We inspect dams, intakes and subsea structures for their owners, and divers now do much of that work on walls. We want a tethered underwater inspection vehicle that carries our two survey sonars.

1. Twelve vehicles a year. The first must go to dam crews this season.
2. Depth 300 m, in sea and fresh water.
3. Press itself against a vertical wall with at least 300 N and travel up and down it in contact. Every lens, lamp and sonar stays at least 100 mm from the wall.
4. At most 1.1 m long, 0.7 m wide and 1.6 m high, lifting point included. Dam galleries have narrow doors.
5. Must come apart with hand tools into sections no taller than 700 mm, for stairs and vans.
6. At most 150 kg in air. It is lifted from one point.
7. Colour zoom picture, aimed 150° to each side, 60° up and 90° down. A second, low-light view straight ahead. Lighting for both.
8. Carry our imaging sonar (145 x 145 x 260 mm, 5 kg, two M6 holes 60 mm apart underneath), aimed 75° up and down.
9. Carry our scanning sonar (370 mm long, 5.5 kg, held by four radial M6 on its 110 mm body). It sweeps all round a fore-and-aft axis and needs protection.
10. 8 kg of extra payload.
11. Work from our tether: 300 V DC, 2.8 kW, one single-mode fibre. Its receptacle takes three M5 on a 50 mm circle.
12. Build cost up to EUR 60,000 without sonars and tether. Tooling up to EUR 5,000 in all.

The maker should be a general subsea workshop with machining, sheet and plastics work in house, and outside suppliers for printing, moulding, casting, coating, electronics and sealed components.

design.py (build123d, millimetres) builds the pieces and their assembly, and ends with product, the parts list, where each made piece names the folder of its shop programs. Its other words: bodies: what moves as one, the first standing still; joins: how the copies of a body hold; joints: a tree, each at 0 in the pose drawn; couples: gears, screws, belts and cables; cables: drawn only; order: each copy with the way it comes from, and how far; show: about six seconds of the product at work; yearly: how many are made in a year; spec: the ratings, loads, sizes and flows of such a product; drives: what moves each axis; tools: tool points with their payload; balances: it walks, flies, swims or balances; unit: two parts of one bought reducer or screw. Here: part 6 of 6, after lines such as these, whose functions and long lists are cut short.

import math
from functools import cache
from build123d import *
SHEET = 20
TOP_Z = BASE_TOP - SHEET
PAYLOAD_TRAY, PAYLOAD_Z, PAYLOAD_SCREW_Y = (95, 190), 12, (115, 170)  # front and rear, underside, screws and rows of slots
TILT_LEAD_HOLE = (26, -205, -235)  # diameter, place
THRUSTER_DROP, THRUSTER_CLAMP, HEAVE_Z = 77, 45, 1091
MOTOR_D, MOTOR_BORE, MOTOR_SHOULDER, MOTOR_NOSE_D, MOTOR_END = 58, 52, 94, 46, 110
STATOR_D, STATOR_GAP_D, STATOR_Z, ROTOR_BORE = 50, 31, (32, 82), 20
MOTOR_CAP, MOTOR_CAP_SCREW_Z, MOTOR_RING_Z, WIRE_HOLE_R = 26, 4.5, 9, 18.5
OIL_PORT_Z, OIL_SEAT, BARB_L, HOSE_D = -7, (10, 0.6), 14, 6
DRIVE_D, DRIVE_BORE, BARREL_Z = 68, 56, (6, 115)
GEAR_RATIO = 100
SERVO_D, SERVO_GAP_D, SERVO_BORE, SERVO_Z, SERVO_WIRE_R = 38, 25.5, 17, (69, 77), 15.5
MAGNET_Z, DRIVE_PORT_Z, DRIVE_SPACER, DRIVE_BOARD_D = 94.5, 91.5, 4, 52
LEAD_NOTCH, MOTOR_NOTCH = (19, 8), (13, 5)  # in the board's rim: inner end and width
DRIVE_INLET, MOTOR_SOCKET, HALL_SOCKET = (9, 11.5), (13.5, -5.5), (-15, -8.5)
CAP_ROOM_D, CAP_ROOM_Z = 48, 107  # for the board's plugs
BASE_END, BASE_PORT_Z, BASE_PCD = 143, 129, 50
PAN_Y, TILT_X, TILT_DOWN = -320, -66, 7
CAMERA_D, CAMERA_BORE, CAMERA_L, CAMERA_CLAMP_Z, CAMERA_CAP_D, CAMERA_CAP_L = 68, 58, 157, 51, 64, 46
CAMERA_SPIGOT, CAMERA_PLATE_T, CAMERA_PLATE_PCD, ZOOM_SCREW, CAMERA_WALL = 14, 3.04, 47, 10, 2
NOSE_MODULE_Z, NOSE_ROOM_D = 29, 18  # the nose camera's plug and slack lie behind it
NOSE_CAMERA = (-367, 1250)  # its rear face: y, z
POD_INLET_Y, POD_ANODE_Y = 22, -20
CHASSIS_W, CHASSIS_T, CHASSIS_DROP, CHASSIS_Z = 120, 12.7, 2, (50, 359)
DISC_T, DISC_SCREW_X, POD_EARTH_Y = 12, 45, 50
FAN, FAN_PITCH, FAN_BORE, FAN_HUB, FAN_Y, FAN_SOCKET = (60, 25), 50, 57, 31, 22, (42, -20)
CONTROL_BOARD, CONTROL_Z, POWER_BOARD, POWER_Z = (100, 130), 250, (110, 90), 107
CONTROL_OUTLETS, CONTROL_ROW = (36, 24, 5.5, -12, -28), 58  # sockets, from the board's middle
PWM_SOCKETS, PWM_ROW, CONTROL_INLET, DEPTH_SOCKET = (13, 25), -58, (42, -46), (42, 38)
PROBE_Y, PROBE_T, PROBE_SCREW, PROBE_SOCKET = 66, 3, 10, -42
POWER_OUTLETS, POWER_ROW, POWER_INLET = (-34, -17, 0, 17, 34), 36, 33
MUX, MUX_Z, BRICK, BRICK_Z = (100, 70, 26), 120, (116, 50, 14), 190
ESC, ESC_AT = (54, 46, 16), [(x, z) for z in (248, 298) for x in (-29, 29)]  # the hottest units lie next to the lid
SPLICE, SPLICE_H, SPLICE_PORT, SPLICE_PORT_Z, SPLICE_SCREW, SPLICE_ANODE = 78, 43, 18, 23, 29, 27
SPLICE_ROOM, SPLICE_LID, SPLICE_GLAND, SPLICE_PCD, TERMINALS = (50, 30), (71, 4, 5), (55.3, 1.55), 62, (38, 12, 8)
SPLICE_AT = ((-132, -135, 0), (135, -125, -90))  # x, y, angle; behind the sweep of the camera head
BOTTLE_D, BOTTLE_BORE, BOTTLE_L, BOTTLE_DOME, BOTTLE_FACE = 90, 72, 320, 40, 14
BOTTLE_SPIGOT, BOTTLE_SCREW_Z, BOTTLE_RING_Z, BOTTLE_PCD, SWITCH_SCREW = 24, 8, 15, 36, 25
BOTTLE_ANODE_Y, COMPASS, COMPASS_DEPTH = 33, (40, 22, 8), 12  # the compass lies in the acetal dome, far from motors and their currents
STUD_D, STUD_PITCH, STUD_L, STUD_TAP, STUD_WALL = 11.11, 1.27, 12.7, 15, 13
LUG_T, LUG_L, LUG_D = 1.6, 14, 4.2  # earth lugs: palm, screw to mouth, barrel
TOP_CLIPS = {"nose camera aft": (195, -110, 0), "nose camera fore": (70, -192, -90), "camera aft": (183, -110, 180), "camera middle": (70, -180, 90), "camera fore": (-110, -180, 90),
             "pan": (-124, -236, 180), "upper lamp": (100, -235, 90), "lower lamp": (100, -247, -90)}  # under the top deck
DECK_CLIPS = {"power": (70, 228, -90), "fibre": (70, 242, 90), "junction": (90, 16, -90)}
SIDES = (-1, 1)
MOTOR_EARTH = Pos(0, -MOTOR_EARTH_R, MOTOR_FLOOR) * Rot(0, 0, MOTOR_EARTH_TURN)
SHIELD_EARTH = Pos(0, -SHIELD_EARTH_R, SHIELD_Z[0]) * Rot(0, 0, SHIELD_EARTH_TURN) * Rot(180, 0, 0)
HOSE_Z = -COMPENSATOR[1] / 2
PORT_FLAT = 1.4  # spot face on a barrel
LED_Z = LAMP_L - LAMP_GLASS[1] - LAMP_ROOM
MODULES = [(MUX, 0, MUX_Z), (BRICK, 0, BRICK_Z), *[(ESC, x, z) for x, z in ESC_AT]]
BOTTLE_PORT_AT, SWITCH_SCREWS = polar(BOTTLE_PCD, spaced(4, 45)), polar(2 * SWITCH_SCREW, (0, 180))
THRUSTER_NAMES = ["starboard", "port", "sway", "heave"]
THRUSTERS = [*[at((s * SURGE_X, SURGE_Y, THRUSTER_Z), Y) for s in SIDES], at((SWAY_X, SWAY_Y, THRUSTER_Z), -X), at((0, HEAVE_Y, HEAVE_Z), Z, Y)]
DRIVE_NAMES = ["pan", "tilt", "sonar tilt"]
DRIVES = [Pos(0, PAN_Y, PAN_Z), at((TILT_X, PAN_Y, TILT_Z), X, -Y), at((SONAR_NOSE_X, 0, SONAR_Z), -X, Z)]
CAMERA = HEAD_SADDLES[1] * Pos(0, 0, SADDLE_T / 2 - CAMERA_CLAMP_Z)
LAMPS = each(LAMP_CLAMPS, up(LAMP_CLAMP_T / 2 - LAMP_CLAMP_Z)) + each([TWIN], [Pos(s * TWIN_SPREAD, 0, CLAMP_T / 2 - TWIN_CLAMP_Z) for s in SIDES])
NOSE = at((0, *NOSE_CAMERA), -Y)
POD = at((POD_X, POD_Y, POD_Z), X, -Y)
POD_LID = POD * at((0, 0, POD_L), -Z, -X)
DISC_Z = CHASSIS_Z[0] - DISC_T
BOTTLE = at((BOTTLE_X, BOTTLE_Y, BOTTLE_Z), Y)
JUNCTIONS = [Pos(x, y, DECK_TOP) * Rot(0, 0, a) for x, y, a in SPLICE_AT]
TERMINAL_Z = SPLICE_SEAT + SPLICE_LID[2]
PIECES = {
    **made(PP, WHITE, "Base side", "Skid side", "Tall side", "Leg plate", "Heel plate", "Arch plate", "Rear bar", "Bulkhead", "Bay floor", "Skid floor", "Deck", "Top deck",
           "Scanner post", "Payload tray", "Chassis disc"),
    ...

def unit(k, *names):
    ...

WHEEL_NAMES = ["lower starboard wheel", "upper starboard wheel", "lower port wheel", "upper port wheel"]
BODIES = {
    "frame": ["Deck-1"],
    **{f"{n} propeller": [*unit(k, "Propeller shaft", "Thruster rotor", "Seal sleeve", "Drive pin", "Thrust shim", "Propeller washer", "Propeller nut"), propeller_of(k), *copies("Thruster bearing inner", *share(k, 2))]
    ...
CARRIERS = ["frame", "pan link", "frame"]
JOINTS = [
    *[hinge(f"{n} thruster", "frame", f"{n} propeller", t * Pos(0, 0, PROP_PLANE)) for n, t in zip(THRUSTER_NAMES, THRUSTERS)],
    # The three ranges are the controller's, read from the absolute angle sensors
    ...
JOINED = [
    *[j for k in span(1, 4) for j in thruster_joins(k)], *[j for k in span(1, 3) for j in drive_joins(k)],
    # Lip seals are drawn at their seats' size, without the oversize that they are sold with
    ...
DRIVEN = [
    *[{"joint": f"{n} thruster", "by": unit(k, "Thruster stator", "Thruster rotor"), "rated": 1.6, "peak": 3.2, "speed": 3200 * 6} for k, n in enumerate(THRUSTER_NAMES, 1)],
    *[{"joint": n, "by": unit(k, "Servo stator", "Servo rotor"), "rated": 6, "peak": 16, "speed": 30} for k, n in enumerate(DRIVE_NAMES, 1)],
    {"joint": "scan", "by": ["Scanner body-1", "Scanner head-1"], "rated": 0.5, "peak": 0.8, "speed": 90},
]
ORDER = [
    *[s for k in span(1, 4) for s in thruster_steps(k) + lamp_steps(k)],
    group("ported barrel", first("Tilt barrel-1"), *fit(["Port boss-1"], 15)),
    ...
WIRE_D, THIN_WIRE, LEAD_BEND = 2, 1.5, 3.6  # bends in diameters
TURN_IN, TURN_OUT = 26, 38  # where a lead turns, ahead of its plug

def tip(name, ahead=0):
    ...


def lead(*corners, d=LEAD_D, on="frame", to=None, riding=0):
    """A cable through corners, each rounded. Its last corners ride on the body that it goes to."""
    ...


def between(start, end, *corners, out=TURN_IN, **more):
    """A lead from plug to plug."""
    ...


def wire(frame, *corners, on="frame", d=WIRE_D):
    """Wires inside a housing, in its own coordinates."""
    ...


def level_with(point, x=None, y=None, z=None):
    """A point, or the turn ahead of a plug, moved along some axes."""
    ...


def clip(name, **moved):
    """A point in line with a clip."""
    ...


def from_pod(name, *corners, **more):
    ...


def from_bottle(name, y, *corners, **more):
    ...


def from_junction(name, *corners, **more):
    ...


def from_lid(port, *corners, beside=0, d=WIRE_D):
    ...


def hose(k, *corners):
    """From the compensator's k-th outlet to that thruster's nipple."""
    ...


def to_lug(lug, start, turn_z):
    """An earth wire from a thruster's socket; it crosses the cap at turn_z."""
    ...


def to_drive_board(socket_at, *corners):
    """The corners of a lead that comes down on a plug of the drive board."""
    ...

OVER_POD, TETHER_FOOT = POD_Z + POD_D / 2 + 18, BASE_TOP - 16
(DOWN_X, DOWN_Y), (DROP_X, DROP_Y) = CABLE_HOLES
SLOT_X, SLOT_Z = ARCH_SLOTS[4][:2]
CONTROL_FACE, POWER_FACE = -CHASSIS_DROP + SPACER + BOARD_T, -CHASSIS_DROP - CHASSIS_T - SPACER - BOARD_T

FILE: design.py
OUTLET_Z, PWM_Z, INLET_Z, DEPTH_Z, FAN_Z = (CONTROL_Z + row for row in (CONTROL_ROW, PWM_ROW, CONTROL_INLET[1], DEPTH_SOCKET[1], FAN_SOCKET[1]))
MODULE_BACK = -CHASSIS_DROP - CHASSIS_T
ESC_TOP, MUX_END = MODULE_BACK - ESC[2], MUX_Z + MUX[1] / 2
HOSE_LEVEL, OIL_TURN = TOP_Z + HOSE_Z, THRUSTER_DROP + HOSE_Z - MOTOR_D / 2 + OIL_SEAT[1]

OUTSIDE_LEADS = [
    lead(tip("pod to power"), tip("pod to power", TURN_OUT), clip("power", x=261, z=1003), clip("power", x=190, z=1003), clip("power", x=130), clip("power", x=-4), (-4, 235, 1150), (-4, 235, TETHER_FOOT)),
    lead(tip("pod to fibre"), tip("pod to fibre", TURN_IN), level_with("pod to fibre", y=242), level_with("pod to fibre", x=190, y=242), clip("fibre", x=135), clip("fibre", x=4), (4, 235, 1150), (4, 235, TETHER_FOOT)),
    from_pod("starboard thruster", level_with("pod to starboard thruster", z=OVER_POD), (-55, 174, OVER_POD)),
    from_pod("port thruster", level_with("pod to port thruster", z=OVER_POD + 9), (200, 160, OVER_POD + 9), (75, 160, OVER_POD + 9)),
    from_pod("sway thruster", level_with("pod to sway thruster", y=110, z=OVER_POD + 9), (10, 110, OVER_POD - 2), (-16, 135, OVER_POD + 15)),
    from_pod("heave thruster", level_with("pod to heave thruster", y=20)),
    lead(tip("pod to nose camera"), tip("pod to nose camera", TURN_IN), level_with("pod to nose camera", y=-10), (232, -40, 1100), clip("nose camera aft", y=-62), clip("nose camera aft", y=TOP_CLIPS["nose camera fore"][1]),
         clip("nose camera fore", x=0), clip("nose camera fore", x=0, y=-234), (0, -282, NOSE_CAMERA[1]), tip("nose camera")),
    from_pod("starboard junction", level_with("pod to starboard junction", y=DECK_CLIPS["junction"][1]), clip("junction", x=150, z=946), clip("junction", x=100), clip("junction", x=SPLICE_AT[0][0])),
    from_pod("port junction", (261, 75, 928), (240, 4, 923), out=TURN_OUT),
    between("pod to bottle", "bottle to pod", level_with("pod to bottle", y=222), (DOWN_X, DOWN_Y + 4, 950), (DOWN_X, DOWN_Y, 862), clip("bottle port", x=140), clip("bottle starboard", x=-150), (-177, 205, 830),
            level_with("bottle to pod", y=180)),
    from_junction("lamp 1", (-231, -245, 990), (-226, -315, 1020)),
    from_junction("lamp 2", (240, -200, 950), (215, -290, 1000)),
    from_junction("pan", (-25, -118, 1030), (-70, -125, 1150), clip("pan", y=-180, z=1185), clip("pan", y=-218), clip("pan", y=-272), out=TURN_OUT),
    # The leads to the head hang in loops that are long enough to wrap half round the pan column, and round the camera when it is tilted fully up
    from_junction("tilt", (-247, -190, 935), (*TILT_LEAD_HOLE[1:], 945), (*TILT_LEAD_HOLE[1:], 862), (-195, -310, 880), (25.5, PAN_Y, 878), to="pan link", riding=3),
    from_pod("camera", level_with("pod to camera", y=-35), (215, -58, 1100), clip("camera aft", y=-64), clip("camera aft", y=TOP_CLIPS["camera middle"][1]), clip("camera fore", x=-150),
             (-220, -145, 1110), (-230, -85, 995), (-114, -85, 995), (-114, -140, 1140), to="camera head", riding=3),
    from_junction("lamp 3", (228, -150, 1100), clip("upper lamp", x=215), clip("upper lamp", x=62), (20, -170, 1110), (10, -155, 985), (200, -135, 1018), to="camera head", riding=3),
    from_junction("lamp 4", (222, -205, 1080), clip("lower lamp", x=215), clip("lower lamp", x=50), (10, -215, 1130), (-5, -195, 945), (180, -215, 935), to="camera head", riding=3),
    from_bottle("rotator", 185, (DROP_X - 10, DROP_Y - 3, 775), (DROP_X - 10, DROP_Y + 8, SLOT_Z), (SLOT_X - 14, 170, SLOT_Z), (-195, 48, 620), (-195, 48, 505), (-218, 150, 495)),
    from_bottle("imaging sonar", 180, (DROP_X + 8, DROP_Y - 8, 780), (DROP_X + 8, DROP_Y + 8, SLOT_Z), (SLOT_X + 8, 170, SLOT_Z), (-158, 50, 630), (-158, 48, 470), (-160, 55, 385), (-215, 262, 450), (-180, 185, 488),
                to="sonar cradle", riding=4),
    from_bottle("scanner", 215, (DROP_X + 2, DROP_Y + 14, 800), (DROP_X + 2, DROP_Y + 14, 665), clip("scanner high", z=630), clip("scanner low", z=275), (-150, 170, 240), (-60, 110, 225), (0, 30, 190)),
]

HOSES = [hose(0), hose(1), hose(2, (-10, 70, HOSE_LEVEL)), hose(3, (10, 70, HOSE_LEVEL), (66, 22, HEAVE_Z + OIL_PORT_Z))]

STUD_END, MOTOR_STUD, LUG_MOUTH = DRIVE_BORE / 2, STUD_L - MOTOR_CAP, Pos(LUG_L, 0, LUG_D / 2)
SPLICE_STUD, TERMINAL_TOP, NOTCH_Y = SPLICE / 2 - STUD_L, TERMINAL_Z + TERMINALS[2], LEAD_NOTCH[0] + 3.5

INSIDE_WIRES = [
    *[wire(t, (0, 0, MOTOR_STUD), (0, 0, -5), (0, WIRE_HOLE_R - 0.5, 11.5), (0, WIRE_HOLE_R - 0.5, STATOR_Z[0] - 6), d=2.5) for t in THRUSTERS],
    *[wire(t, *to_lug(*way), d=THIN_WIRE) for t in THRUSTERS for way in ((MOTOR_EARTH, (-1, -1.9), 5), (SHIELD_EARTH, (1.9, -0.5), 0))],
    wire(POD_LID, (2.4, POD_INLET_Y, -5), (2.4, POD_INLET_Y, LUG_D / 2), (0, POD_EARTH_Y - LUG_L - 3, LUG_D / 2), (0, POD_EARTH_Y - LUG_L + 5, LUG_D / 2), d=THIN_WIRE),
    *[wire(j, (*start, SPLICE_PORT_Z), (*end, SPLICE_PORT_Z), (*end, TERMINAL_TOP), d=THIN_WIRE) for j in JUNCTIONS for start, end in (((1, SPLICE_STUD), (1, 3)), ((-SPLICE_STUD, 1), (-3, 1)))],
    *[wire(j, (s * SPLICE_PORT, -1.5, SPLICE_H - STUD_L), (s * SPLICE_PORT, -1.5, SPLICE_PORT_Z + 1), (s * 7, -4, SPLICE_PORT_Z + 1), (s * 7, -4, TERMINAL_TOP), d=THIN_WIRE) for j in JUNCTIONS for s in SIDES],
    wire(DRIVES[0], *to_drive_board(DRIVE_INLET, (0, DRIVE_D / 2 - PORT_FLAT - STUD_L, BASE_PORT_Z), (0, 10, BASE_PORT_Z)), d=THIN_WIRE),
    *[wire(d, *to_drive_board(DRIVE_INLET, (0, STUD_END, DRIVE_PORT_Z), (0, NOTCH_Y, DRIVE_PORT_Z), (0, NOTCH_Y, CAP_ROOM_Z - 2)), on=on, d=THIN_WIRE) for d, on in zip(DRIVES[1:], CARRIERS[1:])],
    *[wire(d, *to_drive_board(end, *[(x, -SERVO_WIRE_R, z) for z in (SERVO_Z[1] + 3.4, CAP_ROOM_Z - 2)]), on=on, d=THIN_WIRE)
      for d, on in zip(DRIVES, CARRIERS) for x, end in ((0.8, MOTOR_SOCKET), (-0.8, HALL_SOCKET))],
    *[wire(lamp, (0, 0, STUD_L), (0, 0, LED_Z + 6.5), (0, -10, LED_Z + 5.5), on=on, d=1.2) for lamp, on in zip(LAMPS, ["frame"] * 2 + ["camera head"] * 2)],
    wire(CAMERA, (0, 0, STUD_L - CAMERA_CAP_L), (0, 0, CAMERA_SPIGOT + CAMERA_PLATE_T), on="camera head", d=3),
    wire(NOSE, (0, 0, STUD_L - 4), (0, 0, NOSE_MODULE_Z), d=3),
    *[wire(BOTTLE, (x, y, BOTTLE_L + BOTTLE_FACE - STUD_L), (x, y, BOTTLE_SPIGOT + 190), d=3) for x, y in BOTTLE_PORT_AT],
    wire(BOTTLE, (0, 0, BOTTLE_SPIGOT - COMPASS_DEPTH + COMPASS[2]), (0, 0, BOTTLE_SPIGOT), d=3),
    # Pod: cameras, junctions and bottle to the control board; video, Ethernet and fibre to the multiplexer; 300 V; thrusters; and between boards and units
    *[from_lid(k, (x, 20, OUTLET_Z), (x, CONTROL_FACE, OUTLET_Z)) for k, x in enumerate(CONTROL_OUTLETS)],
    *[from_lid(k, (x, 46, 300), (x, 46, MUX_END + 17), (x, 14, MUX_END + 17), (x, 14, MUX_END), beside=1.7 * (k != 5), d=THIN_WIRE) for k, x in ((0, 30), (1, 20), (4, -20), (5, -32))],
    from_lid(10, (44, -26, 332), (DEPTH_SOCKET[0], 22, 332), (DEPTH_SOCKET[0], 22, DEPTH_Z), (DEPTH_SOCKET[0], CONTROL_FACE, DEPTH_Z)),
    from_lid(12, (-39, 16, 330), (-39, -26, 330), (0, -50, 316), (0, -50, POWER_Z - POWER_INLET), (0, POWER_FACE, POWER_Z - POWER_INLET)),
    *[from_lid(k, (x, y, 324), (x, y, z + 10), (x, ESC_TOP, z + 10)) for k, (x, y, z) in enumerate(((-43, -44, ESC_AT[2][1]), (-34, -50, ESC_AT[0][1]), (24, -57, ESC_AT[1][1]), (38, -47, ESC_AT[3][1])), 6)],
    *[wire(POD, (x, POWER_FACE, POWER_Z + POWER_ROW), (x, -42, POWER_Z + POWER_ROW), (x, -42, z - 10), (x, MODULE_BACK - size[2], z - 10))
      for x, (size, _, z) in zip(POWER_OUTLETS, [MODULES[k] for k in (2, 4, 1, 5, 3)])],
    wire(POD, *[(x, y, INLET_Z) for x, y in ((44, MODULE_BACK - BRICK[2]), (44, -42), (60, -34), (67, -10), (66, 16), (CONTROL_INLET[0], 18), (CONTROL_INLET[0], CONTROL_FACE))]),
    *[wire(POD, (s * 47.5, MODULE_BACK - 8, z - 10), (s * 66, MODULE_BACK - 8, z - 10), (s * 66, 28, z - 10), (s * x, 28, PWM_Z), (s * x, CONTROL_FACE, PWM_Z))
      for s in SIDES for (_, z), x in zip(ESC_AT[::-2], PWM_SOCKETS)],
    wire(POD, (0, PROBE_Y, CHASSIS_Z[0] + PROBE_T), (0, PROBE_Y, 70), (PROBE_SOCKET, 42, 150), (PROBE_SOCKET, 22, CONTROL_Z), (PROBE_SOCKET, CONTROL_FACE, CONTROL_Z)),
    wire(POD, (FAN[0] / 2, FAN_Y, DISC_Z - 14), *[(FAN_SOCKET[0], y, z) for y, z in ((FAN_Y, DISC_Z - 14), (FAN_Y, 62), (36, 100), (36, FAN_Z), (CONTROL_FACE, FAN_Z))], d=3),  # the fan's sheathed twin lead
    wire(POD, (0, 18, MUX_END), (0, 18, PWM_Z), (0, CONTROL_FACE, PWM_Z)),
]
CABLES = OUTSIDE_LEADS + HOSES + INSIDE_WIRES

SPIN = {f"{n} thruster": turns for n, turns in zip(THRUSTER_NAMES, (-720, 720, 360, 720))}
product = {
    "name": "H300 inspection ROV, a tethered underwater vehicle with two survey skids",
    "yearly": 12,
    "pieces": PIECES,
    "bodies": BODIES,
    "joins": JOINED,
    "joints": JOINTS,
    # Each flexspline bends twice a turn of its wave generator; it is drawn round and without teeth
    "couples": [{"follows": f"{n} motor", "drive": n, "ratio": -GEAR_RATIO, "between": unit(k, "Wave generator", "Flexspline"), "unit": True} for k, n in enumerate(DRIVE_NAMES, 1)],
    "drives": DRIVEN,
    "tools": [{"on": "Payload tray-1", "at": [0, sum(PAYLOAD_TRAY) / 2, PAYLOAD_Z + SHEET], "payload_kg": 8}],
    "balances": True,  # it swims, and floats upright
    "cables": CABLES,
    "order": ORDER,
    "show": [
        {"light": True, "seconds": 0.3},
        {"move": {**SPIN, "pan": 45, "tilt": 30, "sonar tilt": -40, "scan": 180, **{n: 180 for n in WHEEL_NAMES}}, "seconds": 2, "steady": True},
        {"move": {**{n: 2 * a for n, a in SPIN.items()}, "pan": -45, "tilt": -35, "sonar tilt": 55, "scan": 360, **{n: 360 for n in WHEEL_NAMES}}, "seconds": 3, "steady": True},
        {"move": {**{n: 3 * a for n, a in SPIN.items()}, "pan": 0, "tilt": 0, "sonar tilt": 0, "scan": 540, **{n: 540 for n in WHEEL_NAMES}}, "seconds": 2, "steady": True},
    ],
    # The mass is an estimate: 71 kg for the base vehicle, 30 for the skids and 18 for the sonars and rotator.
    "spec": {"grams": 119000, "depth_m": 300, "volts": 300, "watts": 2800, "ip": 68},
}
